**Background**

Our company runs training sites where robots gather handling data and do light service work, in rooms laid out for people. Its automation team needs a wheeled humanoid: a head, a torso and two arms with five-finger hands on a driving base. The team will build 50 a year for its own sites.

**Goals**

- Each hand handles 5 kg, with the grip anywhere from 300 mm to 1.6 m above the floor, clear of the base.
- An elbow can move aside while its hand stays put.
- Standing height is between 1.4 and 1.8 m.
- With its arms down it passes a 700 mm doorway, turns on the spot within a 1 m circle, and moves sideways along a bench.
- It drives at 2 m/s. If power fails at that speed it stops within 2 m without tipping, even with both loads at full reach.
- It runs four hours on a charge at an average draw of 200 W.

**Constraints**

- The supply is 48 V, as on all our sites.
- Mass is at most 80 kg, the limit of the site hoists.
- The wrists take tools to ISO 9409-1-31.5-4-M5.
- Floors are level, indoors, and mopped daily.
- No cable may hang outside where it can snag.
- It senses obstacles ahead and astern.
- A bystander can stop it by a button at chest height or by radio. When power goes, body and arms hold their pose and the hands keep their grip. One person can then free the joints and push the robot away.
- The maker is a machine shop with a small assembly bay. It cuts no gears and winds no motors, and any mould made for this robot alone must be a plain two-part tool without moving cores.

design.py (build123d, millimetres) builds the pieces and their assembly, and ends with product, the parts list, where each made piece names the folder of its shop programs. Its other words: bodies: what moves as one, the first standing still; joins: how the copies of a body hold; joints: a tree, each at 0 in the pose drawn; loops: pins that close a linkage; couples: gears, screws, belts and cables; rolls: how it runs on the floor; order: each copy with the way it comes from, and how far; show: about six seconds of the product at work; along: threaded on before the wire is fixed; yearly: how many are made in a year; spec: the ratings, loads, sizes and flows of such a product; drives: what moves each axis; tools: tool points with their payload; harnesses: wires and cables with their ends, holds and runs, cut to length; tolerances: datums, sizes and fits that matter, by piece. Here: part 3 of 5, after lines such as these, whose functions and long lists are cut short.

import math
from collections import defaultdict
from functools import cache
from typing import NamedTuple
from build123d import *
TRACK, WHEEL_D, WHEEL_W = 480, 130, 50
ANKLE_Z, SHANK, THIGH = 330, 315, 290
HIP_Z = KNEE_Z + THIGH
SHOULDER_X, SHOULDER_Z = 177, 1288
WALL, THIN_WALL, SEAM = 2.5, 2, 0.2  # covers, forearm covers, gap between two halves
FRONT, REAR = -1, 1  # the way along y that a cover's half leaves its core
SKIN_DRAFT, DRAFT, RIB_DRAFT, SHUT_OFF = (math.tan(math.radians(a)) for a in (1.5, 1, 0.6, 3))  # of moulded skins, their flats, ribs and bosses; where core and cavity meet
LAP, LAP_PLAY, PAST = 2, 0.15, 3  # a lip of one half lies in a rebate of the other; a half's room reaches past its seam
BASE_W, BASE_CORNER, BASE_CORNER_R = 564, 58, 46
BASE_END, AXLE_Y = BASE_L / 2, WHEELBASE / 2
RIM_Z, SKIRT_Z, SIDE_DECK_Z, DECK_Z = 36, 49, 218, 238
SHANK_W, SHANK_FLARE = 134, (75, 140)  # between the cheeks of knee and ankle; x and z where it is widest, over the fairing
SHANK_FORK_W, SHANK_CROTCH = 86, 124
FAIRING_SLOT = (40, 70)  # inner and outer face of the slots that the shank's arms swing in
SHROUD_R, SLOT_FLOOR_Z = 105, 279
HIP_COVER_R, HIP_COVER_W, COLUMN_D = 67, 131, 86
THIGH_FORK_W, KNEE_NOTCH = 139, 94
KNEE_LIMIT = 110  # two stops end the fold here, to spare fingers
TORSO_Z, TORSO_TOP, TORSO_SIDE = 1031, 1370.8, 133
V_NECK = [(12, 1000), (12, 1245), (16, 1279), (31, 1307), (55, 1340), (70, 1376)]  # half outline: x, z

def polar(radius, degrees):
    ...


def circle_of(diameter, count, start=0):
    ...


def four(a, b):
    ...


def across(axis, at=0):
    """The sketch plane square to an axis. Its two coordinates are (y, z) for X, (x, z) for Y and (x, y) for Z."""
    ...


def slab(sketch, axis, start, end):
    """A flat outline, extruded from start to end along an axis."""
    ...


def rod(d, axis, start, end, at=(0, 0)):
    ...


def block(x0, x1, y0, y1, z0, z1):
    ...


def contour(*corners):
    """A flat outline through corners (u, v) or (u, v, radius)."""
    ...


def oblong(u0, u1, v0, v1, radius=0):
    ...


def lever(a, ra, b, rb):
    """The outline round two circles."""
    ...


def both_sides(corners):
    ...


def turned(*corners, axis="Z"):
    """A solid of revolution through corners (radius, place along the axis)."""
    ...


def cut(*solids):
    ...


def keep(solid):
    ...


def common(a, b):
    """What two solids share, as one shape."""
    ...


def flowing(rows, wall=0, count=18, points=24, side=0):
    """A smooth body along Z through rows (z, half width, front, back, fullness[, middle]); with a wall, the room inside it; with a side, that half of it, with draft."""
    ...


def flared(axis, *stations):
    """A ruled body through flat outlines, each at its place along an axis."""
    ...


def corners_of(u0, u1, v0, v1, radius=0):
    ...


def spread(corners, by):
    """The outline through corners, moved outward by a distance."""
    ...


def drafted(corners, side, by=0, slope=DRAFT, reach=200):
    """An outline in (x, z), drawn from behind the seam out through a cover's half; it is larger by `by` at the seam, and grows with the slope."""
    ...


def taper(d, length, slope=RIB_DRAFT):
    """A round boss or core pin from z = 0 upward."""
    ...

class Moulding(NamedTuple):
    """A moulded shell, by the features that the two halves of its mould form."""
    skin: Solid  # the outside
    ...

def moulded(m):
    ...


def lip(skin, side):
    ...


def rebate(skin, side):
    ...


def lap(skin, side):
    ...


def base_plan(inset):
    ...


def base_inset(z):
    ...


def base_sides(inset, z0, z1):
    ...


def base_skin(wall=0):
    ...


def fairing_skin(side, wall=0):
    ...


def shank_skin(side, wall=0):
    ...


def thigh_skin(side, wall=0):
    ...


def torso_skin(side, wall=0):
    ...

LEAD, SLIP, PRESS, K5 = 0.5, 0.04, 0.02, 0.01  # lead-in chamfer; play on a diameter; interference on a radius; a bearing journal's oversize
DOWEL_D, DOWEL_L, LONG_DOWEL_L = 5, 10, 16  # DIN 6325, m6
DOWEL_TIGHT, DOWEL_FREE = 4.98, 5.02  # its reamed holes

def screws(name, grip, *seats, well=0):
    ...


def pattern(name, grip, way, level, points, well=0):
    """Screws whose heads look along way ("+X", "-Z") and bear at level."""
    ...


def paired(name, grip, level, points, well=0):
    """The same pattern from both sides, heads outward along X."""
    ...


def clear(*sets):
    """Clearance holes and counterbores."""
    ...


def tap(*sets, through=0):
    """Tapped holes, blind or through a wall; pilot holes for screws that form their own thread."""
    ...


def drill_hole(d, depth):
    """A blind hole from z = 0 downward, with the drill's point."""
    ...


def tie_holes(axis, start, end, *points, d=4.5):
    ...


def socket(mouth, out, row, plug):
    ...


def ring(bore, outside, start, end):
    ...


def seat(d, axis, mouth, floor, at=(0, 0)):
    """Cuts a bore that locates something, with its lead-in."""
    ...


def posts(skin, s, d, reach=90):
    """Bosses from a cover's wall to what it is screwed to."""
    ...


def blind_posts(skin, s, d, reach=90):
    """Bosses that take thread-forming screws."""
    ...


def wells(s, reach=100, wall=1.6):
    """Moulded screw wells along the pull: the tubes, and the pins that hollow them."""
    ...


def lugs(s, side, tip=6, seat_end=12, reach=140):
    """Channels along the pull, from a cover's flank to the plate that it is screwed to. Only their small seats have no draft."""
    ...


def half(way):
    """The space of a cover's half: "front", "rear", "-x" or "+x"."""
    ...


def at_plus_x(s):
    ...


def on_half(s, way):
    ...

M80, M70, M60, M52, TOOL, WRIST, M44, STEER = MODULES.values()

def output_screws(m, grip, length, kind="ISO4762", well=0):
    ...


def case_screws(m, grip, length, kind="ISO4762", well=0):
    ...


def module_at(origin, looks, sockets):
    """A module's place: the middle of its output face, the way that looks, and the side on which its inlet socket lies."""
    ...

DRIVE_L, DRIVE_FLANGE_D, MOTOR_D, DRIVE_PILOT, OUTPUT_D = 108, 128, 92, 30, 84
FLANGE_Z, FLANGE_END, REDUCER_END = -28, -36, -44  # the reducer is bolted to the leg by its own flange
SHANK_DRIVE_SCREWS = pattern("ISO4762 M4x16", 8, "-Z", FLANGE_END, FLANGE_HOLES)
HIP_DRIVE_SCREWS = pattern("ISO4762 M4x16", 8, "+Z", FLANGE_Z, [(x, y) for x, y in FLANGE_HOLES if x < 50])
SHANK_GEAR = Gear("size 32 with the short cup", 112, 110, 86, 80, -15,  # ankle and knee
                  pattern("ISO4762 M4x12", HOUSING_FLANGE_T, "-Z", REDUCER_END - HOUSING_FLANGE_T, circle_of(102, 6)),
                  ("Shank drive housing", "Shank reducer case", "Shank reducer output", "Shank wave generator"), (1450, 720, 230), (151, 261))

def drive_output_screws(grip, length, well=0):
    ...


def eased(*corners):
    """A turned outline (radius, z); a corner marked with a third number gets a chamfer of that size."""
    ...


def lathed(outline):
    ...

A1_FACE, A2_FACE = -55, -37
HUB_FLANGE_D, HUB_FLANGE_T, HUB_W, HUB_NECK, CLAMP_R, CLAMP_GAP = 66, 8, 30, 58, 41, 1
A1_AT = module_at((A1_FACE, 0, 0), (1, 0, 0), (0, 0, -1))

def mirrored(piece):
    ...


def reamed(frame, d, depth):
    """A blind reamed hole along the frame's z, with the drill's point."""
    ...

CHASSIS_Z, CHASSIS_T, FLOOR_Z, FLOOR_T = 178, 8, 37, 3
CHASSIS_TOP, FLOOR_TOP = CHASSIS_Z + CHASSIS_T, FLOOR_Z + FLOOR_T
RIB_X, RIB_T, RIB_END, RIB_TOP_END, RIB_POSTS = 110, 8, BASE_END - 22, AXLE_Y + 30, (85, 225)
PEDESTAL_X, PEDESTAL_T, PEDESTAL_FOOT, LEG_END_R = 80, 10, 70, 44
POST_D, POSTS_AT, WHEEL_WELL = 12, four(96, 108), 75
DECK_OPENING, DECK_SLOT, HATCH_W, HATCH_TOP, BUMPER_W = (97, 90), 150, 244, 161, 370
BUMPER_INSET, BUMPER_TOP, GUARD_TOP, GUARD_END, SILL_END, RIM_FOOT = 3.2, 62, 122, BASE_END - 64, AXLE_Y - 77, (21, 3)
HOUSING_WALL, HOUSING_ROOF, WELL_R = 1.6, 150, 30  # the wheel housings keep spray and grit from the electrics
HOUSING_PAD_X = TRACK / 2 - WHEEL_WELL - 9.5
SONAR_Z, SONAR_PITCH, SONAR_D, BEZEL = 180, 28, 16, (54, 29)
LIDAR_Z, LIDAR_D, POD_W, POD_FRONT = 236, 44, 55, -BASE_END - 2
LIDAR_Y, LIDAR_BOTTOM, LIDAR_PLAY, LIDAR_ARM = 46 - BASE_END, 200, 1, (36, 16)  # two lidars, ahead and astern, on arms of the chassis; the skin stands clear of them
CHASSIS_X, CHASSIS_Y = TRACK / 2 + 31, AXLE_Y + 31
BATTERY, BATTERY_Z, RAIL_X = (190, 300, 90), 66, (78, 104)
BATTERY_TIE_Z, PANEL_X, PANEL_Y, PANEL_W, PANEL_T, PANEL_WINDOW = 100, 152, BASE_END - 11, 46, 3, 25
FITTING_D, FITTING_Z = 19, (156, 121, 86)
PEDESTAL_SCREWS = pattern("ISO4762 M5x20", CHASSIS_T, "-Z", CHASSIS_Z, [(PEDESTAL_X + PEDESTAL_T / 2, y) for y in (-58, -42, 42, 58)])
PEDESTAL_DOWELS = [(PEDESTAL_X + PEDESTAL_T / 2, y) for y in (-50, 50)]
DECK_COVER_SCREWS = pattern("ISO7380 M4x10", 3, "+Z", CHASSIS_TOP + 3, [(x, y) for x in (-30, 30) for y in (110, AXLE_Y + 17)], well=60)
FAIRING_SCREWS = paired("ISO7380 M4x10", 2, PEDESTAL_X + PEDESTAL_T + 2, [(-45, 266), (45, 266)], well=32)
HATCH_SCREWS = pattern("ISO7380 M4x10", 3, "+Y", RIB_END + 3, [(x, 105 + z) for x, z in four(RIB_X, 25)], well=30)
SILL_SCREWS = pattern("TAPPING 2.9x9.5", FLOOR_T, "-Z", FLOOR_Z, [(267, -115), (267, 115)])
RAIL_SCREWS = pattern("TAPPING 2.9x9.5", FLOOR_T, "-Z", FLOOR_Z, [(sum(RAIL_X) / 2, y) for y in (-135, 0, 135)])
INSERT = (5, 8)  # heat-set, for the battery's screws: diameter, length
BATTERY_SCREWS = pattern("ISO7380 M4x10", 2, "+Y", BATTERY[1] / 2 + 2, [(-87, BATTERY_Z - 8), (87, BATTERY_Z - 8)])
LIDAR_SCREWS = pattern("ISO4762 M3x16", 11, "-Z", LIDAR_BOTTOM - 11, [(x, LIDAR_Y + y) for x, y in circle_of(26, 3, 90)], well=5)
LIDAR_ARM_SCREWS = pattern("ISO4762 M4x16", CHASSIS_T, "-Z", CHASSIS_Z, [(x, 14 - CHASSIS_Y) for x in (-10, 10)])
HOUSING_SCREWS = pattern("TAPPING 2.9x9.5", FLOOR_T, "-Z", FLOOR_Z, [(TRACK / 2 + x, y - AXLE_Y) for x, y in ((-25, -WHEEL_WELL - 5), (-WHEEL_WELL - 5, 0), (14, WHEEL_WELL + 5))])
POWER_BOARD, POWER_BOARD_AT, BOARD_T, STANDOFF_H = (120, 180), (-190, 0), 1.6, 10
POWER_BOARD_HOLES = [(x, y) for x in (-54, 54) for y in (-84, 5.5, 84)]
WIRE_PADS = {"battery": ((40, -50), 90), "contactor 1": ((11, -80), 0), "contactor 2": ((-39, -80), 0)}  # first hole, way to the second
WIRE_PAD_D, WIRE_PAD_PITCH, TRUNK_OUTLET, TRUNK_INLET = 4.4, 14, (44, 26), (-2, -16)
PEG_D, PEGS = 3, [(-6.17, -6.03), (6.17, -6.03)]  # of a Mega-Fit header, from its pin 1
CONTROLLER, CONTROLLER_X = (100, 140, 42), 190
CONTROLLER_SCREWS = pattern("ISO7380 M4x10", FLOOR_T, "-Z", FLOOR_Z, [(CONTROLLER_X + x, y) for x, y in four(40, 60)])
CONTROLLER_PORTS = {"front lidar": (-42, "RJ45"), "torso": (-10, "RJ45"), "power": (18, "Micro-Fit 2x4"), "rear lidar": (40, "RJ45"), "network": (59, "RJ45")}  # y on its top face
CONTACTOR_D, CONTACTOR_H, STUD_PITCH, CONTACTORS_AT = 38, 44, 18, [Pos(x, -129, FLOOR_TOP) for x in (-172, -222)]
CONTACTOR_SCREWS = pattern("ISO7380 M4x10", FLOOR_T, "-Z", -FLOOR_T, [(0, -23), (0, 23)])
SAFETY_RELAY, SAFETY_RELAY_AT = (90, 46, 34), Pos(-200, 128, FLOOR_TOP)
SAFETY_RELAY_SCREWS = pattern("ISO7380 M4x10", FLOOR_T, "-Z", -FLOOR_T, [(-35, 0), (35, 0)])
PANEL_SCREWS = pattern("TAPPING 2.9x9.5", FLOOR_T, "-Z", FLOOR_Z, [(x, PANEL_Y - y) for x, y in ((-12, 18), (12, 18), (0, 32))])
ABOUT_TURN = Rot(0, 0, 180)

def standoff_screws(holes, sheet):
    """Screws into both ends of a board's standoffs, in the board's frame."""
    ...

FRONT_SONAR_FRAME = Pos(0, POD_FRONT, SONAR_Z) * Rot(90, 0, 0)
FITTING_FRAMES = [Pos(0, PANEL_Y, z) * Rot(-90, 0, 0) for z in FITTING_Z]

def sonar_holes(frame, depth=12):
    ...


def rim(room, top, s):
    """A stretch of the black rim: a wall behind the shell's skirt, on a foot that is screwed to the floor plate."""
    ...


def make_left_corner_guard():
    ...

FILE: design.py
@cache
def make_right_corner_guard():
    return mirrored(make_left_corner_guard())


@cache
def make_side_sill():
    return rim(block(200, 400, -SILL_END, SILL_END, 0, 200), BUMPER_TOP, SILL_SCREWS)

def wheel_housing_moulding():
    """The left one."""
    outline = corners_of(TRACK / 2 - WHEEL_WELL, BASE_W / 2 + 40, -AXLE_Y - WHEEL_WELL, WHEEL_WELL - AXLE_Y, WELL_R)

    def well(wall, foot):
        body = flared("Z", *((z, spread(outline, wall - DRAFT * (z - FLOOR_TOP))) for z in (foot, HOUSING_ROOF + wall)))
        return body.fillet(2 + wall, body.edges().group_by(Axis.Z)[-1])

    feet = [place * Pos(0, 0, -HOUSING_SCREWS.grip) * Rot(180, 0, 0) for place in HOUSING_SCREWS.seats]
    depth, edge = HOUSING_SCREWS.length - HOUSING_SCREWS.grip + 1.5, BASE_W / 2 - BUMPER_INSET - WALL - base_inset(GUARD_TOP) - 0.3  # it passes inside the guard's top
    inside = [(-10, -50), (edge, -50), (edge, -AXLE_Y - 49), (edge - 20, -AXLE_Y - 95), (-10, -AXLE_Y - 95)]
    beyond = block(0, BASE_W / 2 + 50, -BASE_END, -100, FLOOR_TOP - 5, CHASSIS_Z) - flared("Z", *((z, spread(inside, RIB_DRAFT * (FLOOR_TOP - z))) for z in (RIM_Z - 5, CHASSIS_TOP)))
    step = slab(oblong(230, BASE_W / 2, 30 - BASE_END, -AXLE_Y - 50) - base_plan(RIM_FOOT[0] + SEAM), "Z", FLOOR_TOP - 1, FLOOR_TOP + RIM_FOOT[1] + SEAM)  # over the corner guard's foot
    pad = block(HOUSING_PAD_X, HOUSING_PAD_X + 2, -AXLE_Y - 1.5, 1.5 - AXLE_Y, FLOOR_TOP, FLOOR_TOP + 2.5)  # for the gate
    return Moulding(well(HOUSING_WALL, FLOOR_TOP) + [pad, *(foot * taper(8.5, depth + 2, -DRAFT) for foot in feet)], well(0, FLOOR_TOP - PAST), (),
                    [beyond, rod(STEER.d + 2, "Z", HOUSING_ROOF, CHASSIS_Z, (TRACK / 2, -AXLE_Y))], [step, *[foot * rod(2.3, "Z", -1, depth) for foot in feet]])


@cache
def make_left_wheel_housing():
    return moulded(wheel_housing_moulding())


@cache
def make_right_wheel_housing():
    return mirrored(make_left_wheel_housing())


@cache
def make_battery_hatch():
    with BuildPart() as hatch:
        add(base_sides(0, SKIRT_Z, HATCH_TOP))
        cut(base_sides(WALL, RIM_Z, DECK_Z))
        keep(slab(oblong(0.8 - HATCH_W / 2, HATCH_W / 2 - 0.8, 20, HATCH_TOP - 0.8, 11.2), "Y", 200, 400))
        posts(base_sides(1, SKIRT_Z, HATCH_TOP), HATCH_SCREWS, 13)
        clear(HATCH_SCREWS)
        cut(*[slab(oblong(-70, 70, z, z + 4, 1.9), "Y", RIB_END, BASE_END) for z in range(90, 140, 10)])
    return hatch.part


def lidar_collar(y):
    """The rim round a lidar's dome, and the bore that it stands free in."""
    bore = LIDAR_D + 2 + 2 * LIDAR_PLAY
    add(rod(bore + 3, "Z", LIDAR_Z, LIDAR_Z + 1.5, (0, y)))
    cut(rod(bore, "Z", CHASSIS_TOP, LIDAR_Z + 2, (0, y)))


def deck_cover_moulding():
    """Closes the slot by which the shell comes off the leg."""
    side, bore = DECK_SLOT / 2 - 0.5, LIDAR_D / 2 + 1 + LIDAR_PLAY
    near = lambda foot: block(-side - 10, side + 10, DECK_OPENING[1] - 10, BASE_END + 10, foot, DECK_Z + 10)
    strip = flared("Z", *((z, spread(corners_of(-side, side, DECK_OPENING[1], BASE_END + 30), RIB_DRAFT * (HATCH_TOP - z))) for z in (HATCH_TOP - 10, DECK_Z + 20)))
    pod = Pos(0, -LIDAR_Y) * turned((0, LIDAR_BOTTOM), (POD_W / 2 + 0.6, LIDAR_BOTTOM), (POD_W / 2, LIDAR_Z), (bore + 2, LIDAR_Z), (bore + 2, LIDAR_Z + 1.5), (0, LIDAR_Z + 1.5))
    web = contour((110, 215), (RIB_END - 38, 215), (RIB_END, CHASSIS_Z), (RIB_END, HATCH_TOP + 1), (400, HATCH_TOP + 1), (400, DECK_Z), (110, DECK_Z))
    blade = lambda x: slab(contour((x - 0.5, HATCH_TOP), (x + 0.5, HATCH_TOP), (x + 1.2, DECK_Z), (x - 1.2, DECK_Z)), "Y", 0, 400)
    ribs = [common(slab(web, "X", x - 2, x + 2), blade(x)) for x in {place.position.X for place in DECK_COVER_SCREWS.seats}]
    tubes, pins = wells(DECK_COVER_SCREWS, 60)
    beside = block(-side - 20, side + 20, DECK_OPENING[1] - 20, BASE_END + 20, HATCH_TOP - 5, DECK_Z + 15) - strip
    return Moulding(common(base_skin(), near(HATCH_TOP)) + pod, common(base_skin(WALL), near(HATCH_TOP - PAST)), ribs + tubes,
                    [beside, Pos(0, -LIDAR_Y, LIDAR_BOTTOM + 10) * taper(2 * bore, 35), *pins])


@cache
def make_deck_cover():
    return moulded(deck_cover_moulding())


@cache
def make_insert():
    return ring(BATTERY_SCREWS.d, INSERT[0], -INSERT[1], 0)


@cache
def make_battery_rail():
    end, side = BATTERY[1] / 2, BATTERY[0] / 2 + 0.5
    with BuildPart() as rail:
        with BuildSketch(across("Y")):
            add(contour((RAIL_X[0], FLOOR_TOP), (RAIL_X[1], FLOOR_TOP), (RAIL_X[1], BATTERY_Z + 8), (side, BATTERY_Z + 8), (side, BATTERY_Z), (RAIL_X[0], BATTERY_Z)))
        extrude(amount=end, both=True)
        cut(*[slab(oblong(s * a, s * (a + 55), FLOOR_TOP + 3, BATTERY_Z - 4, 6.5), "X", 70, 110) for s in (1, -1) for a in (8, 69)])
        cut(*[place * Pos(0, 0, -RAIL_SCREWS.grip) * drill_hole(2.3, RAIL_SCREWS.length - RAIL_SCREWS.grip + 1.5) for place in RAIL_SCREWS.seats])
        cut(*[turn * place * drill_hole(INSERT[0], BATTERY_SCREWS.length + 2) for place in BATTERY_SCREWS.seats for turn in (Pos(), ABOUT_TURN)])
    return rail.part


BATTERY_SOCKET = (-72, BATTERY[1] / 2, BATTERY_Z + 40)


@cache
def make_battery():
    w, length, high = BATTERY
    with BuildPart() as pack:
        with BuildSketch(across("Y")):
            add(oblong(-w / 2, w / 2, BATTERY_Z, BATTERY_Z + high, 4))
        extrude(amount=length / 2, both=True)
        add(block(-w / 2, w / 2, length / 2, length / 2 + 2, BATTERY_Z - 14, BATTERY_Z + 20))
        add(slab(oblong(-50, 50, length / 2 - 10, length / 2 + 32, 10) - oblong(-42, 42, length / 2 - 20, length / 2 + 24, 5), "Z", BATTERY_Z + 50, BATTERY_Z + 60))
        socket(BATTERY_SOCKET, (0, 1, 0), (0, 0, 1), "XT90")
        add([Pos(*BATTERY_SOCKET) * rod(4.5, "Y", -11, -0.5, (0, z)) for z in (-5.5, 5.5)])
        clear(BATTERY_SCREWS)
    return pack.part


def bare_board(size, holes, hole=3.2, others=()):
    with BuildPart() as board:
        with BuildSketch():
            Rectangle(*size)
            with Locations(*holes):
                Circle(hole / 2, mode=Mode.SUBTRACT)
        extrude(amount=BOARD_T)
        for d, at in others:
            cut(rod(d, "Z", 0, BOARD_T, at))
    return board.part


def peg_holes(x, y):
    return [(PEG_D, (x + u, y + v)) for u, v in PEGS]


@cache
def make_power_board():
    pads = [(WIRE_PAD_D, (x + u, y + v)) for (x, y), way in WIRE_PADS.values() for u, v in ((0, 0), polar(WIRE_PAD_PITCH, way))]
    return bare_board(POWER_BOARD, POWER_BOARD_HOLES, others=pads + peg_holes(*TRUNK_OUTLET))


@cache
def make_standoff():
    with BuildPart() as standoff:
        with BuildSketch():
            RegularPolygon(2.75, 6, major_radius=False)
            Circle(1.5, mode=Mode.SUBTRACT)
        extrude(amount=-STANDOFF_H)
    return standoff.part


@cache
def make_motion_controller():
    w, length, high = CONTROLLER
    top = FLOOR_TOP + high
    with BuildPart() as box:
        with BuildSketch(across("Z", FLOOR_TOP)), Locations((CONTROLLER_X, 0)):
            RectangleRounded(w, length, 5)
        extrude(amount=high)
        cut(*[block(x, x + 3, -length, length, top - 6, top) for x in range(CONTROLLER_X - 8, CONTROLLER_X + 44, 7)])
        for y, plug in CONTROLLER_PORTS.values():
            socket((CONTROLLER_X - 28, y, top), (0, 0, 1), (0, 1, 0), plug)
        tap(CONTROLLER_SCREWS)
    return box.part


@cache
def make_contactor():
    with BuildPart() as contactor:
        with BuildSketch():
            RectangleRounded(CONTACTOR_D + 1, 56, 14)
        extrude(amount=8)
        add(turned((0, 0), (CONTACTOR_D / 2, 0), (CONTACTOR_D / 2, CONTACTOR_H, 2), (0, CONTACTOR_H)))
        add(block(-0.8, 0.8, -15, 15, CONTACTOR_H, CONTACTOR_H + 10))
        add([rod(5, "Z", CONTACTOR_H, CONTACTOR_H + 8, (s * STUD_PITCH / 2, 0)) for s in (1, -1)])
        with BuildSketch(across("Z", CONTACTOR_H + 1.5)), GridLocations(STUD_PITCH, 0, 2, 1):  # its nuts, over the cable lugs
            RegularPolygon(4, 6, major_radius=False)
        extrude(amount=4)
        tap(CONTACTOR_SCREWS, through=8)
    return contactor.part


@cache
def make_safety_relay():
    w, length, high = SAFETY_RELAY
    with BuildPart() as box:
        with BuildSketch():
            RectangleRounded(w, length, 4)
        extrude(amount=high)
        add(rod(8, "Z", high, high + 45, (8 - w / 2, 12)))  # aerial
        socket((0, -10, high), (0, 0, 1), (1, 0, 0), "Micro-Fit 2x6")
        tap(SAFETY_RELAY_SCREWS)
    return box.part


@cache
def make_rear_panel():
    """Holds three switches or sockets behind windows of the shell, which lifts off without them."""
    left, right, back, top = -PANEL_W / 2, PANEL_W / 2, PANEL_Y - PANEL_T, max(FITTING_Z) + 18
    with BuildPart() as panel:
        with BuildSketch(across("X", left)):
            add(contour((PANEL_Y - 39, FLOOR_TOP), (PANEL_Y - 11, FLOOR_TOP), (PANEL_Y - 11, 54), (PANEL_Y, 66), (PANEL_Y, top), (back - 2, top), (PANEL_Y - 39, FLOOR_TOP + 12)))
        extrude(amount=PANEL_W)
        room = contour((PANEL_Y - 50, FLOOR_TOP + PANEL_T), (back - 11, FLOOR_TOP + PANEL_T), (back - 11, 55.5), (back, 67.5), (back, top + 1), (PANEL_Y - 50, top + 1))
        cut(slab(room, "X", left + PANEL_T, right - PANEL_T))
        add([place * rod(9, "Z", -PANEL_SCREWS.grip, -PANEL_SCREWS.length - 4) for place in PANEL_SCREWS.seats])
        tap(PANEL_SCREWS)
        cut(*[frame * rod(FITTING_D + 0.5, "Z", 0, -PANEL_T) for frame in FITTING_FRAMES])
    return panel.part


SONAR_BACK = -14


@cache
def make_sonar():
    """Two transducers in one bezel, which is bonded to the wall at z = 0."""
    with BuildPart() as pair:
        with BuildSketch():
            SlotOverall(*BEZEL)
        extrude(amount=3)
        fillet(pair.edges().group_by(Axis.Z)[-1], 1.5)
        for x in (-SONAR_PITCH / 2, SONAR_PITCH / 2):
            add(rod(SONAR_D, "Z", 0, SONAR_BACK, (x, 0)))
            cut(Pos(x, 0) * turned((SONAR_D / 2 - 2, 3.5), (SONAR_D / 2 - 0.5, 0.8), (SONAR_D / 2 + 1.5, 3.5)))
        socket((SONAR_PITCH / 2, 0, SONAR_BACK), (0, 0, -1), (1, 0, 0), "JST PH 4")
    return pair.part


LIDAR_SOCKET = (0, LIDAR_Y + LIDAR_D / 2 + 1, LIDAR_BOTTOM + 10)


@cache
def make_lidar():
    r = LIDAR_D / 2
    with BuildPart() as lidar:
        add(Pos(0, LIDAR_Y) * turned((0, LIDAR_BOTTOM), (r + 1, LIDAR_BOTTOM), (r + 1, LIDAR_Z + 1.5), (r, LIDAR_Z + 1.5), (r, LIDAR_Z + r + 1.5, r - 0.5), (0, LIDAR_Z + r + 1.5)))
        socket(LIDAR_SOCKET, (0, 1, 0), (1, 0, 0), "RJ45")
        tap(LIDAR_SCREWS)
    return lidar.part


@cache
def make_lidar_arm():
    w, t = LIDAR_ARM
    with BuildPart() as arm:
        with BuildSketch(across("Z", LIDAR_BOTTOM)):
            add(contour(*both_sides([(w / 2, LIDAR_Y - 14, 8), (w / 2, 28 - CHASSIS_Y, 5)])))
            add(oblong(6 - w / 2, w / 2 - 6, LIDAR_Y + 22, -CHASSIS_Y - 5, 7), mode=Mode.SUBTRACT)
        extrude(amount=-t)
        cut(block(-w, w, -CHASSIS_Y, 0, CHASSIS_Z, CHASSIS_TOP))  # its step lies against the chassis plate's edge, and squares it
        clear(LIDAR_SCREWS)
        tap(LIDAR_ARM_SCREWS, through=LIDAR_BOTTOM - CHASSIS_TOP)
    return arm.part


@cache
def make_lidar_pod():
    side = POD_W / 2
    with BuildPart() as pod:
        with BuildSketch(across("Y", LIDAR_Y + 30)):
            add(contour(*both_sides([(side, SONAR_Z - 15, 14), (side, LIDAR_Z, 2)])))
        extrude(amount=LIDAR_Y + 30 - POD_FRONT)
        cut(base_skin())
        lidar_collar(LIDAR_Y)
        cut(*sonar_holes(FRONT_SONAR_FRAME))
    return pod.part


def panel_fitting(head, d, depth):
    """A round fitting through a wall: its head's outline above z = 0, and its threaded barrel below."""
    return lathed([(0, -depth), (d / 2, -depth), (d / 2, 0), *head])


STOP_D, STOP_DEPTH, FITTING_DEPTH, COUPLER_DEPTH = 22, 28, 22, 24


@cache
def make_stop_button():
    return panel_fitting([(15, 0), (15, 8), (9, 8), (9, 14), (20, 14), (20, 24, 6), (0, 24)], STOP_D, STOP_DEPTH)


@cache
def make_power_switch():
    return panel_fitting([(11, 0), (10, 2), (7.5, 2), (7.5, 3), (0, 3)], FITTING_D, FITTING_DEPTH)


@cache
def make_reset_button():
    return panel_fitting([(11, 0), (10, 2), (6, 2), (6, 3), (0, 3)], FITTING_D, FITTING_DEPTH)


@cache
def make_charge_socket():
    return panel_fitting([(12, 0), (12, 2), (9, 2), (9, 7), (7, 7), (7, -6), (0, -6)], FITTING_D, FITTING_DEPTH)


@cache
def make_release_button():
    return panel_fitting([(11, 0), (10, 2), (7, 2), (7, 4.5), (0, 4.5)], FITTING_D, FITTING_DEPTH)


@cache
def make_release_switch():
    return panel_fitting([(11, 0), (10, 2), (7.5, 2), (7.5, 5), (0, 5)], FITTING_D, FITTING_DEPTH)


@cache
def make_network_socket():
    with BuildPart() as coupler:
        add(panel_fitting([(12, 0), (12, 2), (10, 2), (10, 7), (0, 7)], FITTING_D, COUPLER_DEPTH))
        socket((0, 0, 7), (0, 0, 1), (1, 0, 0), "RJ45")
        socket((0, 0, -COUPLER_DEPTH), (0, 0, -1), (1, 0, 0), "RJ45")
    return coupler.part


@cache
def make_panel_nut(d):
    with BuildPart() as nut:
        with BuildSketch():
            RegularPolygon(d / 2 + 2.5, 6, major_radius=False)
            Circle(d / 2, mode=Mode.SUBTRACT)
        extrude(amount=-4)
    return nut.part


# ================================================================ leg: every drive's output face lies at +x, its support bearing at -x. Inside
PLATE_T, SHANK_PLATE_X, PLATE_HALF = 8, PEDESTAL_X + FLANGE_Z, 46
LEG_BEARING, LEG_BEARING_X = (40, 52, 7), 79.5  # 6808
PIN_FLANGE_D, PIN_PILOT, PIN_BORE = 64, 36, 30
DRIVE_AT = module_at((PEDESTAL_X, 0, 0), (1, 0, 0), (0, -1, 0))
PIN_AT = module_at((-SHANK_PLATE_X - PLATE_T, 0, 0), (-1, 0, 0), (0, 0, 1))
PIN_SCREWS = pattern("ISO4762 M4x12", 5, "+Z", 5, circle_of(54, 4, 45))
PIN_SHOULDER = LEG_BEARING_X - SHANK_PLATE_X - PLATE_T
PIN_OUTLINE = eased((PIN_BORE / 2, -4, 1.5), ((PIN_PILOT - SLIP) / 2, -4, LEAD), ((PIN_PILOT - SLIP) / 2, 0), (PIN_FLANGE_D / 2, 0, LEAD), (PIN_FLANGE_D / 2, 5, LEAD), (21.5, 5), (21.5, PIN_SHOULDER),
                    ((LEG_BEARING[0] + K5) / 2, PIN_SHOULDER), ((LEG_BEARING[0] + K5) / 2, PIN_SHOULDER + 8, LEAD), (PIN_BORE / 2, PIN_SHOULDER + 8, 3))
# Two like sectors round the knee's hollow pin, one on the shank and one on the thigh, meet 0.2 degrees past the knee's limit
KNEE_STOP_R, KNEE_STOP_T, KNEE_STOP_HALF = (34, 55), 18, 42  # inner and outer radius, thickness, half the angle
SHANK_STOP_AT = module_at((-SHANK_PLATE_X - PLATE_T, 0, SHANK), (-1, 0, 0), (0, *polar(1, 89.8 - KNEE_LIMIT - 2 * KNEE_STOP_HALF)))
THIGH_STOP_AT = module_at((-PEDESTAL_X, 0, 0), (1, 0, 0), (0, 0, 1))
KNEE_STOP_SCREWS = pattern("ISO4762 M5x20", KNEE_STOP_T - 5.5, "+Z", KNEE_STOP_T - 5.5, [polar(44.5, a) for a in (58, 122)], well=5.5)
SPACER_T, SPACER_H, SPACER_RIM = 12, 102, 24  # flat frames between the side plates take the leg's twist
SHANK_SPACERS, THIGH_SPACERS = [(y, 184) for y in (-34, 34)], [(-32, 150)]
SPACER_SCREW_Z, SPACER_DOWEL_Z = 42, 26  # from a spacer's middle; the dowels put each support bearing on its drive's axis
LANE_PITCH, SHANK_TIE_BARS, THIGH_TIE_BARS = 9, (72, 132, 196), (122, 182)  # the cables are tied side by side, and cross knee and hip in the hollow pins
SHANK_COVER_Y = 36
SHANK_COVER_X = SHANK_W / 2 - DRAFT * (SHANK_COVER_Y - 2)
SHANK_COVER_SCREWS = paired("ISO7380 M3x12", SHANK_COVER_X - SHANK_PLATE_X - PLATE_T, SHANK_COVER_X, [(s * SHANK_COVER_Y, z) for s in (-1, 1) for z in (82, 250)])
THIGH_COVER_SCREWS = paired("ISO7380 M3x8", 2, PEDESTAL_X + PLATE_T + 2, [(y, z) for y in (-30, 30) for z in (62, 228)], well=25)
HIP_CHEEK_X, HIP_BRIDGE_Z, HIP_BRIDGE_W, HIP_WEB_Z, WAIST_SEAT, HIP_IDLE_R = PEDESTAL_X + FLANGE_END, (50, 60), 44, 54, 88, 34
HIP_TIE_Z, HIP_WINDOW_W = 38, 16  # the torso's cables are tied to the idle cheek, and reach the waist's bore through a window
WAIST_AT = module_at((0, 0, WAIST_SEAT + M80.shoulder), (0, 0, 1), (0, 1, 0))
THROAT, THROAT_ROOF = [(-25.5, -10), (-25.5, 65, 3), (-51, 81), (-51, -10)], 5  # side outline: y, z; what is left of the block over it
WAIST_CASE_SCREWS, THROAT_SCREW = (case_screws(M80, grip, length).at(WAIST_AT) for grip, length in ((WAIST_SEAT - HIP_BRIDGE_Z[0], 45), (THROAT_ROOF, 12)))
WAIST_CASE_SCREWS = WAIST_CASE_SCREWS._replace(seats=[place for place in WAIST_CASE_SCREWS.seats if place.position.Y > -HIP_BRIDGE_W / 2])
THROAT_SCREW = THROAT_SCREW._replace(seats=[place for place in THROAT_SCREW.seats if place.position.Y < -HIP_BRIDGE_W / 2])
HIP_COVER_SCREWS = screws("ISO7380 M3x8", 3, *[((-SHANK_PLATE_X - PLATE_T / 2, s * (HIP_IDLE_R + 3), 0), (0, s, 0)) for s in (1, -1)], well=40)
HIP_HALF_SCREWS = pattern("TAPPING 2.9x9.5", 3, "+Y", 3, [(-4, -57), (26, -57)], well=50)
APRON_Y, APRON_EDGE = -43, [(38, 70, 2), (42, 86, 2)]  # the apron over the knee is notched at both ends: x, z, radius


def spacer_points(places, offset):
    return [(y, z + s * offset) for y, z in places for s in (-1, 1)]


def spacer_screws(face, places):
    return paired("ISO7380 M6x20", PLATE_T, face + PLATE_T, spacer_points(places, SPACER_SCREW_Z))


def spacer_dowels(face):
    """The mouths of a spacer's dowel holes, z outward."""
    return [Plane((x, 0, z), z_dir=(x, 0, 0)).location for x, z in four(face, SPACER_DOWEL_Z)]


SHANK_SPACER_SCREWS, THIGH_SPACER_SCREWS = spacer_screws(SHANK_PLATE_X, SHANK_SPACERS), spacer_screws(PEDESTAL_X, THIGH_SPACERS)


def spacer(face):
    with BuildPart() as frame:
        with BuildSketch(across("Y")):
            Rectangle(2 * face, SPACER_H)
            RectangleRounded(2 * (face - SPACER_RIM), SPACER_H - 2 * SPACER_RIM, 12, mode=Mode.SUBTRACT)
        extrude(amount=SPACER_T / 2, both=True)
        tap(spacer_screws(face, [(0, 0)]))
        for mouth in spacer_dowels(face):
            x, y, z = mouth.position
            reamed(mouth, DOWEL_TIGHT, -DOWEL_L / 2)
            seat(DOWEL_TIGHT, "X", x, x - math.copysign(DOWEL_L / 2, x), (y, z))
    return frame.part


def spacer_seats(face, places):
    for at in spacer_points(places, SPACER_DOWEL_Z):
        seat(DOWEL_FREE, "X", face, face + math.copysign(PLATE_T, face), at)


def lane_holes(lanes, bars):
    return [((k - lanes / 2) * LANE_PITCH, z) for k in range(lanes + 1) for z in bars]


@cache
def make_shank_spacer():
    return spacer(SHANK_PLATE_X)


@cache
def make_thigh_spacer():
    return spacer(PEDESTAL_X)


@cache
def make_hollow_pin():
    with BuildPart() as pin:
        add(lathed(PIN_OUTLINE))
        clear(PIN_SCREWS)
    return pin.part


@cache
def make_knee_stop():
    """One of two like sectors of a ring, which stands on z = 0."""
    inner, outer = KNEE_STOP_R
    with BuildPart() as stop:
        with BuildSketch():
            Circle(outer)
            Circle(inner, mode=Mode.SUBTRACT)
            add(contour((0, 0), polar(100, 90 - KNEE_STOP_HALF), polar(100, 90 + KNEE_STOP_HALF)), mode=Mode.INTERSECT)
        extrude(amount=KNEE_STOP_T)
        clear(KNEE_STOP_SCREWS)
    return stop.part


@cache
def make_leg_bearing_inner():
    bore, _, width = LEG_BEARING
    return lathed(eased((bore / 2, 0, 0.3), (22, 0), (22, 2), (23, width / 2), (22, width - 2), (22, width), (bore / 2, width, 0.3)))


@cache
def make_leg_bearing_outer():
    _, outside, width = LEG_BEARING
    return lathed(eased((22.05, 0), (outside / 2, 0, 0.3), (outside / 2, width, 0.3), (22.05, width), (22.05, width - 2), (23.05, width / 2), (22.05, 2)))


def outer_joint(side, z, thickness, s):
    """In an outer plate: the drive's pilot and bolt circle at +x, or the support bearing's seat at -x."""
    if side > 0:
        seat(DRIVE_PILOT, "X", PEDESTAL_X, PEDESTAL_X + thickness, (0, z))
        clear(s.at(Pos(0, 0, z) * DRIVE_AT))
    else:
        seat(LEG_BEARING[1], "X", -PEDESTAL_X, -LEG_BEARING_X - LEG_BEARING[2], (0, z))
        cut(rod(LEG_BEARING[1] - 4, "X", -PEDESTAL_X, -PEDESTAL_X - thickness, (0, z)))


ANKLE_SCREWS, THIGH_SCREWS = drive_output_screws(5, 12, well=5), drive_output_screws(PLATE_T, 16)


def pedestal(side):
    with BuildPart() as cheek:
        with BuildSketch(across("X", side * PEDESTAL_X)):
            add(lever((0, ANKLE_Z), LEG_END_R, (0, CHASSIS_TOP), PEDESTAL_FOOT))
            add(oblong(-100, 100, CHASSIS_TOP, 400), mode=Mode.INTERSECT)
            add(contour(*both_sides([(33, CHASSIS_TOP), (33, CHASSIS_TOP + 40, 30), (20, ANKLE_Z - 54, 10)])), mode=Mode.SUBTRACT)
        extrude(amount=side * PEDESTAL_T)
        outer_joint(side, ANKLE_Z, PEDESTAL_T, ANKLE_SCREWS)
        tap(PEDESTAL_SCREWS.at(Pos() if side > 0 else ABOUT_TURN))
        r, depth = DOWEL_TIGHT / 2, LONG_DOWEL_L - CHASSIS_T + 2
        cut(*[Pos(side * x, y, CHASSIS_TOP) * turned((0, 0), (r, 0), (r, depth), (0, depth + 0.6 * r)) for x, y in PEDESTAL_DOWELS])
        tap(FAIRING_SCREWS, through=PEDESTAL_T)
    return cheek.part


@cache
def make_drive_pedestal():
    return pedestal(1)


@cache
def make_bearing_pedestal():
    return pedestal(-1)


@cache
def make_shank_drive_plate():
    with BuildPart() as plate:
        with BuildSketch(across("X", SHANK_PLATE_X)) as side:
            with Locations((0, 0), (0, SHANK)):
                Circle(DRIVE_FLANGE_D / 2 + 0.5)
            add(oblong(-PLATE_HALF, PLATE_HALF, 0, SHANK))
            fillet([v for v in side.vertices() if abs(abs(v.X) - PLATE_HALF) < 0.01], 40)
            add([oblong(-26, 26, 74, 126, 12), oblong(-26, 26, 158, 206, 12)], mode=Mode.SUBTRACT)
        extrude(amount=PLATE_T)
        for z in (0, SHANK):
            seat(SHANK_GEAR.d, "X", SHANK_PLATE_X, SHANK_PLATE_X + PLATE_T, (0, z))
            tap(SHANK_DRIVE_SCREWS.at(Pos(0, 0, z) * DRIVE_AT), through=PLATE_T)
        spacer_seats(SHANK_PLATE_X, SHANK_SPACERS)
        clear(SHANK_SPACER_SCREWS)
        tap(SHANK_COVER_SCREWS, through=PLATE_T)
    return plate.part


@cache
def make_shank_pin_plate():
    with BuildPart() as plate:
        with BuildSketch(across("X", -SHANK_PLATE_X)):
            add(oblong(-PLATE_HALF, PLATE_HALF, -38, SHANK + 38, 38))
            add([oblong(-24, 24, a + 5, b - 5, 7) for a, b in zip((36, *SHANK_TIE_BARS), SHANK_TIE_BARS)] + [oblong(-24, 24, SHANK_TIE_BARS[-1] + 5, 258, 7)], mode=Mode.SUBTRACT)
        extrude(amount=-PLATE_T)
        tie_holes("X", -SHANK_PLATE_X, -SHANK_PLATE_X - PLATE_T, (-35, -4), *lane_holes(5, SHANK_TIE_BARS), d=3.4)
        for z in (0, SHANK):
            seat(PIN_PILOT, "X", -SHANK_PLATE_X - PLATE_T, -SHANK_PLATE_X, (0, z))
            tap(PIN_SCREWS.at(Pos(0, 0, z) * PIN_AT), through=PLATE_T)
        tap(KNEE_STOP_SCREWS.at(SHANK_STOP_AT), through=PLATE_T)
        spacer_seats(-SHANK_PLATE_X, SHANK_SPACERS)
        clear(SHANK_SPACER_SCREWS)
        tap(SHANK_COVER_SCREWS, through=PLATE_T)
    return plate.part


def thigh_plate(side):
    windows = list(zip((48, *THIGH_TIE_BARS), (*THIGH_TIE_BARS, 246))) if side > 0 else [THIGH_TIE_BARS]  # beyond their ties the cables glide on a closed face
    with BuildPart() as plate:
        with BuildSketch(across("X", side * PEDESTAL_X)):
            add(lever((0, 0), LEG_END_R, (0, THIGH), LEG_END_R))
            add([oblong(-20, 20, a + 6, b - 6, 12) for a, b in windows], mode=Mode.SUBTRACT)
        extrude(amount=side * PLATE_T)
        if side < 0:
            tie_holes("X", -PEDESTAL_X, -PEDESTAL_X - PLATE_T, *lane_holes(4, THIGH_TIE_BARS), d=3.4)
            tap(KNEE_STOP_SCREWS.at(THIGH_STOP_AT), through=PLATE_T)
        spacer_seats(side * PEDESTAL_X, THIGH_SPACERS)
        for z in (0, THIGH):
            outer_joint(side, z, PLATE_T, THIGH_SCREWS)
        clear(THIGH_SPACER_SCREWS)
        tap(THIGH_COVER_SCREWS, through=PLATE_T)
    return plate.part


@cache
def make_thigh_drive_plate():
    return thigh_plate(1)


@cache
def make_thigh_bearing_plate():
    return thigh_plate(-1)


@cache
def make_hip_block():
    under, over = HIP_BRIDGE_Z
    idle = -SHANK_PLATE_X - PLATE_T
    with BuildPart() as hip:
        with BuildSketch(across("X", HIP_CHEEK_X)):
            Circle(DRIVE_FLANGE_D / 2)
            add(oblong(-70, 70, -70, HIP_WEB_Z), mode=Mode.INTERSECT)
        extrude(amount=-PLATE_T)
        with BuildSketch(across("X", idle)):
            add(contour(*both_sides([(HIP_IDLE_R, -HIP_IDLE_R, 26), (HIP_IDLE_R, 20, 10), (HIP_BRIDGE_W / 2, 42, 12), (HIP_BRIDGE_W / 2, over)])))
        extrude(amount=PLATE_T)
        for top, end, half_cheek in ((over, HIP_CHEEK_X, HIP_BRIDGE_W / 2), (HIP_WEB_Z, 0, 33)):
            with BuildSketch(across("Z", under)) as bridge:
                add([oblong(idle, end, -HIP_BRIDGE_W / 2, HIP_BRIDGE_W / 2), oblong(HIP_CHEEK_X - PLATE_T, HIP_CHEEK_X, -half_cheek, half_cheek)])
                Circle(M80.d / 2)
                fillet([v for v in bridge.vertices() if 30 < abs(v.X) < 38 and abs(v.Y) < 25], 4.5)
            extrude(amount=top - under)
        add(rod(M80.d, "Z", under, WAIST_SEAT))
        cut(block(-M80.d / 2, HIP_CHEEK_X - PLATE_T, -M80.d, -HIP_BRIDGE_W / 2, under, WAIST_SEAT - THROAT_ROOF))
        seat(M80.cap[0], "Z", WAIST_SEAT, under)
        seat(MOTOR_D, "X", HIP_CHEEK_X, HIP_CHEEK_X - PLATE_T)
        seat(PIN_PILOT, "X", idle, -SHANK_PLATE_X)
        cut(slab(oblong(2 - SHANK_PLATE_X, -20, -HIP_WINDOW_W / 2, HIP_WINDOW_W / 2, 6.5), "Z", under, WAIST_SEAT))
        tie_holes("X", idle, -SHANK_PLATE_X, *lane_holes(3, [HIP_TIE_Z]), d=3.4)
        clear(WAIST_CASE_SCREWS, THROAT_SCREW)
        tap(HIP_DRIVE_SCREWS.at(DRIVE_AT), PIN_SCREWS.at(PIN_AT), through=PLATE_T)
        tap(HIP_COVER_SCREWS)
    return hip.part


def fairing_moulding():
    """One of two like halves: it has the lip on one side and the rebate on the other."""
    inner, outer = FAIRING_SLOT
    slots = [drafted([(s * inner, SLOT_FLOOR_Z + 1, 2), (s * (outer - 0.5), SLOT_FLOOR_Z + 4, 7), (s * (outer - 0.5), 500), (s * inner, 500)], FRONT, slope=RIB_DRAFT) for s in (1, -1)]
    foot = slab(contour((10, 200), (10, DECK_Z + 0.3 + 180 * RIB_DRAFT), (-190, DECK_Z + 0.3 - 20 * RIB_DRAFT), (-190, 200)), "X", -160, 160)
    on = lambda solids, way: [common(solid, Pos(float(way[0] + "1"), 0) * half(way)) for solid in solids]
    return Moulding(fairing_skin(FRONT), fairing_skin(FRONT, WALL), lugs(on_half(FAIRING_SCREWS, FRONT), FRONT), slots, [foot],
                    on(lip(fairing_skin, FRONT), "+x"), on(rebate(fairing_skin, FRONT), "-x"))

def shank_moulding(side):
    fork, plate = SHANK_FORK_W / 2 - 1.5, SHANK_PLATE_X + PLATE_T
    crotch = drafted(corners_of(-fork, fork, -100, SHANK_CROTCH - 3 if side == FRONT else SHROUD_R + 2, 2), side, 0, SHUT_OFF, 100)
    hubs = [hub for z in (0, SHANK) for hub in (rod(SHANK_GEAR.d + 2, "X", 55, 80, (0, z)), rod(SHANK_GEAR.d + 2 if z else PIN_FLANGE_D + 2, "X", -80, -55, (0, z)))]
    ribs = []  # two beside each screw bear on the plate
    for x, y, z in (place.position for place in on_half(SHANK_COVER_SCREWS, side).seats):
        for at in (z - 2.7, z + 2.7):
            ribs.append(flared("Y", *((y + side * run, oblong(math.copysign(plate - 0.5 * (run > 10), x), math.copysign(80, x), at - 0.65 - RIB_DRAFT * run, at + 0.65 + RIB_DRAFT * run)) for run in (-6, 10, 45))))
    return Moulding(shank_skin(side), shank_skin(side, WALL), ribs, [crotch], hubs, **lap(shank_skin, side))


def thigh_moulding(side):
    fork, skin = THIGH_FORK_W / 2, thigh_skin(side)
    end = HIP_COVER_W / 2 + 4.5
    barrel = common(rod(2 * HIP_COVER_R + 3, "X", -end - 1, end + 1, (0, THIGH)), drafted(corners_of(-end, end, 200, 400), side, slope=-SHUT_OFF))
    reliefs = [barrel, rod(SHANK_GEAR.d + 4, "X", -78, 78)]
    if side == FRONT:  # the apron over the knee; behind it the notch is open, for the folded shank
        apron = both_sides([*APRON_EDGE, (fork + 1.5, APRON_EDGE[-1][1]), (fork + 1.5, KNEE_NOTCH - 3), (fork - 3, KNEE_NOTCH + 1.5)])
        skin += slab(contour(*apron), "Y", APRON_Y - WALL, APRON_Y + 1)
        reliefs.append(drafted(corners_of(-fork - 7, fork + 7, 36, 110), side, slope=-SKIN_DRAFT, reach=-APRON_Y))
    cover = Moulding(skin, thigh_skin(side, WALL), lugs(on_half(THIGH_COVER_SCREWS, side), side), (), reliefs, **lap(thigh_skin, side))
    return cover._replace(lip=[band - block(-fork - 8, fork + 8, -PAST, PAST, KNEE_NOTCH - 8, 130) for band in cover.lip])  # none over the knee's hollow


def leg_cover(moulding, s):
    """The screw holes lie across the pull, and are drilled in a jig."""
    with BuildPart() as cover:
        add(moulded(moulding))
        clear(s)
    return cover.part


@cache
def make_fairing_half():
    return leg_cover(fairing_moulding(), on_half(FAIRING_SCREWS, FRONT))


@cache
def make_shank_front():
    return leg_cover(shank_moulding(FRONT), on_half(SHANK_COVER_SCREWS, FRONT))


@cache
def make_shank_rear():
    return leg_cover(shank_moulding(REAR), on_half(SHANK_COVER_SCREWS, REAR))


@cache
def make_thigh_front():
    return leg_cover(thigh_moulding(FRONT), on_half(THIGH_COVER_SCREWS, FRONT))


@cache
def make_thigh_rear():
    return leg_cover(thigh_moulding(REAR), on_half(THIGH_COVER_SCREWS, REAR))


def column(wall):
    """The waist's column. Its throat takes the edge of the thigh's notch in a deep bow"""
    return rod(COLUMN_D - 2 * wall, "Z", 0, 100) - slab(spread(THROAT, wall), "X", -COLUMN_D, COLUMN_D)


def hip_cover(way):
    end, barrel = HIP_COVER_W / 2, rod(2 * HIP_COVER_R - 2, "X", -70, 70)
    with BuildPart() as cover:
        add([rod(2 * HIP_COVER_R, "X", -end, end), column(0)])
        cut(rod(2 * (HIP_COVER_R - WALL), "X", -end, end), column(WALL))
        keep(half(way))
        posts(barrel, on_half(HIP_COVER_SCREWS, way), 10)
        clear(on_half(HIP_COVER_SCREWS, way))
        if way == "front":
            blind_posts(barrel, HIP_HALF_SCREWS, 7.5)
        else:
            posts(barrel, HIP_HALF_SCREWS, 9.5)
            clear(HIP_HALF_SCREWS)
    return cover.part


@cache
def make_hip_front():
    return hip_cover("front")


@cache
def make_hip_rear():
    return hip_cover("rear")


# ================================================================ torso, in the robot's frame. Inside and back
FOOT_Z, TOP_Z, TOP_T, TOP_HALF, FRAME_HALF, TRAY_T = HIP_Z + WAIST_SEAT + M80.shoulder, 1332, 6, 25, 42, 2
SIDE_X = SHOULDER_X + A1_FACE - M80.shoulder
FOOT_HALF, WAIST_PLATE_Z, LIGHT_Z, LIGHT_W = 56, 1016, (1050, 1240), 18
WAIST_SCREWS = output_screws(M80, PLATE_T, 16).at(Pos(0, 0, HIP_Z) * WAIST_AT)
A1_CASE_SCREWS = case_screws(M80, PLATE_T, 16).at(Pos(SHOULDER_X, 0, SHOULDER_Z) * A1_AT)
FOOT_SCREWS = pattern("ISO4762 M4x16", PLATE_T, "-Z", FOOT_Z, [(s * (SIDE_X - 4), y) for s in (1, -1) for y in (-32, 0, 32)])
TOP_SCREWS = pattern("ISO4762 M4x12", TOP_T, "+Z", TOP_Z + TOP_T, four(SIDE_X - 4, 19))
TRAY_SCREWS = pattern("ISO7380 M4x10", TRAY_T, "+Y", FRAME_HALF + TRAY_T, [(x, 1190 + z) for x, z in four(SIDE_X - 4, 62)])
WAIST_PLATE_SCREWS = pattern("ISO7380 M3x10", 4, "-Y", -FOOT_HALF - 4, [(x, FOOT_Z + PLATE_T / 2) for x in (-30, 30)], well=3)
BACK_SCREWS = pattern("ISO7380 M4x10", 3, "+Y", FRAME_HALF + 3, [(x, z) for x in (4 - SIDE_X, SIDE_X - 4) for z in (1110, 1280)], well=60)
TORSO_HALF_SCREWS = pattern("ISO7380 M4x10", 2.5, "+Y", 2.5 + SEAM / 2, [(s * x, z) for s in (1, -1) for x, z in ((80, 1055), (121, 1224), (98, 1343))], well=100)
CHEST_BOSS_D, CHEST_BOSS_DEPTH = 8.5, 65  # cored down to the wall, for heat-set inserts
HUB_BOARD, HUB_BOARD_HOLES = (88, 104), four(39, 47)
HUB_BOARD_FRAME = Pos(0, STANDOFF_H - FRAME_HALF, 1190) * Rot(-90, 0, 0)
COMPUTER, COMPUTER_Z = (96, 104, 30), 1195
COMPUTER_SCREWS = pattern("ISO7380 M3x8", TRAY_T, "-Y", FRAME_HALF, [(x, COMPUTER_Z + z) for x, z in four(42, 46)])
COMPUTER_PORTS = {"power": ((24, FRAME_HALF + TRAY_T, 1170), (0, -1, 0), "Micro-Fit 2x4"), "base": ((-14, FRAME_HALF + TRAY_T, 1208), (0, -1, 0), "RJ45"),
                  "audio": ((-26, FRAME_HALF + TRAY_T, 1224), (0, -1, 0), "JST PH 4"), "camera": ((-COMPUTER[0] / 2, 52, 1205), (-1, 0, 0), "USB-C")}
AERIAL, AERIAL_X = (8, 28), (22, 36)  # its two Wi-Fi stubs stand under the plastic back
TIE_BAR_T, TIE_BAR_H, TIE_BAR_Z = 8, 10, 1177  # over the waist's bore: it keeps that joint's twist from the plugs
TIE_BAR_SCREWS = paired("ISO4762 M4x16", PLATE_T, SIDE_X, [(0, TIE_BAR_Z)])
SPEAKER, SPEAKER_Z = (64, 34, 16), 1270
SPEAKER_SCREWS = pattern("ISO7380 M3x8", TRAY_T, "+Y", -FRAME_HALF, [(-26, SPEAKER_Z), (26, SPEAKER_Z)])
SPEAKER_SOCKET = (0, -FRAME_HALF - TRAY_T, SPEAKER_Z)
CHEST_BOARD, CHEST_BOARD_HOLES = (20, 190), [(0, -90), (0, 0), (0, 90)]
CHEST_BOARD_FRAME = Pos(0, -67, 1146) * Rot(96.5, 0, 0)
CHEST_BOARD_SCREWS = pattern("TAPPING 2.2x6.5", BOARD_T, "-Z", 0, CHEST_BOARD_HOLES).at(CHEST_BOARD_FRAME)
# The stop button lies between the shoulder blades, and the arms' brake release in the small of the back: place, thread, diameter of the seat
BACK_BUTTONS = {"Stop button": (Pos(0, 80, 1292) * Rot(-75, 0, 0), STOP_D, 38), "Release button": (Pos(0, 78, 1113) * Rot(-96, 0, 0), FITTING_D, 34)}
BUTTON_SEAT_T = 3.5
NECK_D, PAN_FACE = 70, TOP_Z + TOP_T + M44.shoulder
PAN_AT = module_at((0, 0, PAN_FACE), (0, 0, 1), (0, -1, 0))
PAN_CASE_SCREWS = case_screws(M44, TOP_T, 10).at(PAN_AT)


@cache
def make_torso_foot():
    with BuildPart() as plate:
        with BuildSketch(across("Z", FOOT_Z)):
            RectangleRounded(2 * SIDE_X + 2, 2 * FOOT_HALF, 16)
        extrude(amount=PLATE_T)
        seat(M80.pilot, "Z", FOOT_Z, FOOT_Z + PLATE_T)
        clear(WAIST_SCREWS, FOOT_SCREWS)
        tap(WAIST_PLATE_SCREWS, WAIST_PLATE_SCREWS.at(ABOUT_TURN))
    return plate.part


@cache
def make_torso_side():
    with BuildPart() as plate:
        with BuildSketch(across("X", SIDE_X)):
            add(contour(*both_sides([(FRAME_HALF, FOOT_Z + PLATE_T), (FRAME_HALF, SHOULDER_Z + 20, 20), (TOP_HALF, TOP_Z)])))
            add([oblong(-24, 24, z, z + 54, 10) for z in (1116, 1184)], mode=Mode.SUBTRACT)
        extrude(amount=-PLATE_T)
        seat(M80.cap[0], "X", SIDE_X, SIDE_X - PLATE_T, (0, SHOULDER_Z))
        clear(A1_CASE_SCREWS, TIE_BAR_SCREWS)
        tap(FOOT_SCREWS, TOP_SCREWS, *[s.at(turn) for s in (TRAY_SCREWS, BACK_SCREWS) for turn in (Pos(), ABOUT_TURN)])
    return plate.part


@cache
def make_tie_bar():
    with BuildPart() as bar:
        with BuildSketch(across("Y")):
            with Locations((0, TIE_BAR_Z)):
                Rectangle(2 * (SIDE_X - PLATE_T), TIE_BAR_H)
        extrude(amount=TIE_BAR_T / 2, both=True)
        tie_holes("Y", -TIE_BAR_T, TIE_BAR_T, *lane_holes(3, [TIE_BAR_Z]), d=3.4)
        tap(TIE_BAR_SCREWS)
    return bar.part


@cache
def make_torso_top():
    with BuildPart() as plate:
        with BuildSketch(across("Z", TOP_Z)):
            RectangleRounded(2 * SIDE_X + 2, 2 * TOP_HALF, 5)
        extrude(amount=TOP_T)
        seat(M44.cap[0], "Z", TOP_Z + TOP_T, TOP_Z)
        clear(TOP_SCREWS, PAN_CASE_SCREWS)
    return plate.part


def tray(top, windows, *sets):
    with BuildPart() as sheet:
        with BuildSketch(across("Y", FRAME_HALF + TRAY_T)):
            add(oblong(-SIDE_X - 3, SIDE_X + 3, 1120, top, 5))
            add(windows, mode=Mode.SUBTRACT)
        extrude(amount=TRAY_T)
        clear(TRAY_SCREWS, *sets)
    return sheet.part


@cache
def make_computer_tray():
    return tray(1264, [oblong(-34, 34, 1160, 1232, 8), oblong(-40, -32, 1249, 1253, 1.5)], COMPUTER_SCREWS)


@cache
def make_hub_tray():
    return tray(1290, [oblong(-28, 28, 1150, 1230, 8), oblong(-12, 12, SPEAKER_Z - 8, SPEAKER_Z + 8, 4)],
                standoff_screws(HUB_BOARD_HOLES, TRAY_T)[0].at(ABOUT_TURN * HUB_BOARD_FRAME), SPEAKER_SCREWS.at(ABOUT_TURN))


@cache
def make_speaker():
    w, high, deep = SPEAKER
    with BuildPart() as box:
        with BuildSketch(across("Y", SPEAKER_SOCKET[1])), Locations((0, SPEAKER_Z)):
            RectangleRounded(w, high, 6)
        extrude(amount=deep)
        cut(Pos(*SPEAKER_SOCKET) * turned((0, -deep), (14, -deep), (5, 4 - deep), (0, 3 - deep), axis="Y"))
        socket(SPEAKER_SOCKET, (0, 1, 0), (1, 0, 0), "JST PH 4")
        tap(SPEAKER_SCREWS)
    return box.part


@cache
def make_hub_board():
    return bare_board(HUB_BOARD, HUB_BOARD_HOLES, others=peg_holes(*TRUNK_INLET))


@cache
def make_chest_light_board():
    return bare_board(CHEST_BOARD, CHEST_BOARD_HOLES, 2.7)


@cache
def make_vision_computer():
    w, high, deep = COMPUTER
    back = FRAME_HALF + TRAY_T + deep
    with BuildPart() as box:
        with BuildSketch(across("Y", back)), Locations((0, COMPUTER_Z)):
            RectangleRounded(w, high, 6)
        extrude(amount=deep)
        cut(*[Pos(0, back, COMPUTER_Z) * Rot(90, 0, 0) * ring(d, d + 7, 0, 4) for d in (22, 34, 46)])  # fan grille
        add([Pos(x, back - 12, COMPUTER_Z + high / 2) * turned((0, 0), (AERIAL[0] / 2, 0), (AERIAL[0] / 2, AERIAL[1], 2), (0, AERIAL[1])) for x in AERIAL_X])
        for mouth, out, plug in COMPUTER_PORTS.values():
            socket(mouth, out, (0, 0, 1) if out[0] else (1, 0, 0), plug)
        tap(COMPUTER_SCREWS)
    return box.part


@cache
def make_waist_plate():
    """One of two like halves."""
    rows = [(WAIST_PLATE_Z, 82, -61, 61, 3.6), (WAIST_PLATE_Z + 4, 88, -67, 67, 3.6), (TORSO_Z - 0.3, 90, -70, 70, 3.6)]
    arch = lambda wall: block(-COLUMN_D / 2 - 7 - wall, COLUMN_D / 2 + 7 + wall, -99, 99, WAIST_PLATE_Z - 1, WAIST_PLATE_Z + 5 + wall)
    with BuildPart() as plate:
        add(flowing(rows, count=6))
        cut(flowing([*rows[:2], (TORSO_Z + 5, *rows[2][1:])], 3.5, count=6) & (block(-99, 99, -99, 99, WAIST_PLATE_Z + 3, TORSO_Z + 1) - arch(WALL)))
        cut(rod(COLUMN_D + 4, "Z", WAIST_PLATE_Z, TORSO_Z))
        keep(Pos(0, -0.3) * half("front"))
        add([block(place.position.X - 7, place.position.X + 7, -FOOT_HALF - 6.5, -FOOT_HALF, WAIST_PLATE_Z + 2.5, FOOT_Z + PLATE_T + 2) for place in WAIST_PLATE_SCREWS.seats])
        cut(arch(0))
        clear(WAIST_PLATE_SCREWS)
    return plate.part


def v_neck(lap=0):
    """Half of the dark front's outline; with a lap, of what lies bonded behind the white."""
    return [(x + lap, z, r) for (x, z), r in zip(V_NECK, (0, 150, 60, 100, 80, 0))]


def nape(lap=0):
    return both_sides([(48 + lap, 1326 - lap, 20), (V_NECK[-1][0] + lap, V_NECK[-1][1])])


def light_slot(play):
    return slab(oblong(-LIGHT_W / 2 - play, LIGHT_W / 2 + play, LIGHT_Z[0] - play, LIGHT_Z[1] + play, 5), "Y", -120, -50)


def torso_hem(side):
    return slab(contour((-10 * side, TORSO_Z - 25), (-10 * side, TORSO_Z + 80 * RIB_DRAFT), (90 * side, TORSO_Z - 20 * RIB_DRAFT), (90 * side, TORSO_Z - 25)), "X", -110, 110)


def armholes():
    return rod(HUB_FLANGE_D + 3, "X", -140, 140, (0, SHOULDER_Z))


def chest_moulding():
    """The left half."""
    top, bosses = V_NECK[-1][1], []
    for place in at_plus_x(TORSO_HALF_SCREWS).seats:
        frame = place * Pos(0, 0, -TORSO_HALF_SCREWS.grip - SEAM) * Rot(180, 0, 0)
        hole = turned((0, -1), (INSERT[0] / 2, -1), (INSERT[0] / 2, INSERT[1] + 1), (INSERT[0] / 2 - 0.5, CHEST_BOSS_DEPTH), (0, CHEST_BOSS_DEPTH))
        bosses.append(frame * (taper(CHEST_BOSS_D, 100) - hole))
    return Moulding(torso_skin(FRONT), torso_skin(FRONT, WALL), bosses, [drafted([*v_neck(), (-150, top), (-150, V_NECK[0][1])], FRONT, -1, reach=100)],
                    [torso_hem(FRONT), armholes()], **lap(torso_skin, FRONT))


@cache
def make_left_chest():
    return moulded(chest_moulding())


@cache
def make_right_chest():
    return mirrored(make_left_chest())


def neck_hole():
    return rod(NECK_D + 2, "Z", 1300, 1380)


def collar_moulding():
    tip, top = V_NECK[-1][0] + 2, V_NECK[-1][1]
    beside = [*v_neck(10)[:-1], (tip, 1356), (tip, top), (150, top), (150, V_NECK[0][1])]
    windows = [drafted([(s * x, *rest) for x, *rest in beside], FRONT, reach=100) for s in (1, -1)]
    return Moulding(common(torso_skin(FRONT, WALL), half("front")), torso_skin(FRONT, WALL + THIN_WALL), (), [*windows, light_slot(0.3)], [torso_hem(FRONT), neck_hole()])


@cache
def make_collar():
    return moulded(collar_moulding())


@cache
def make_nape():
    with BuildPart() as lining:
        add(common(torso_skin(REAR, WALL), slab(contour(*nape(8)), "Y", SEAM / 2, 120)))
        cut(torso_skin(REAR, WALL + THIN_WALL), neck_hole())
    return lining.part


@cache
def make_chest_diffuser():
    with BuildPart() as lens:
        add(common(torso_skin(FRONT, 1), light_slot(0)))
        add(common(torso_skin(FRONT, WALL + THIN_WALL), light_slot(4)))
        cut(torso_skin(FRONT, WALL + THIN_WALL + 1.5))
        blind_posts(torso_skin(FRONT, WALL), CHEST_BOARD_SCREWS, 5.5)
    return lens.part
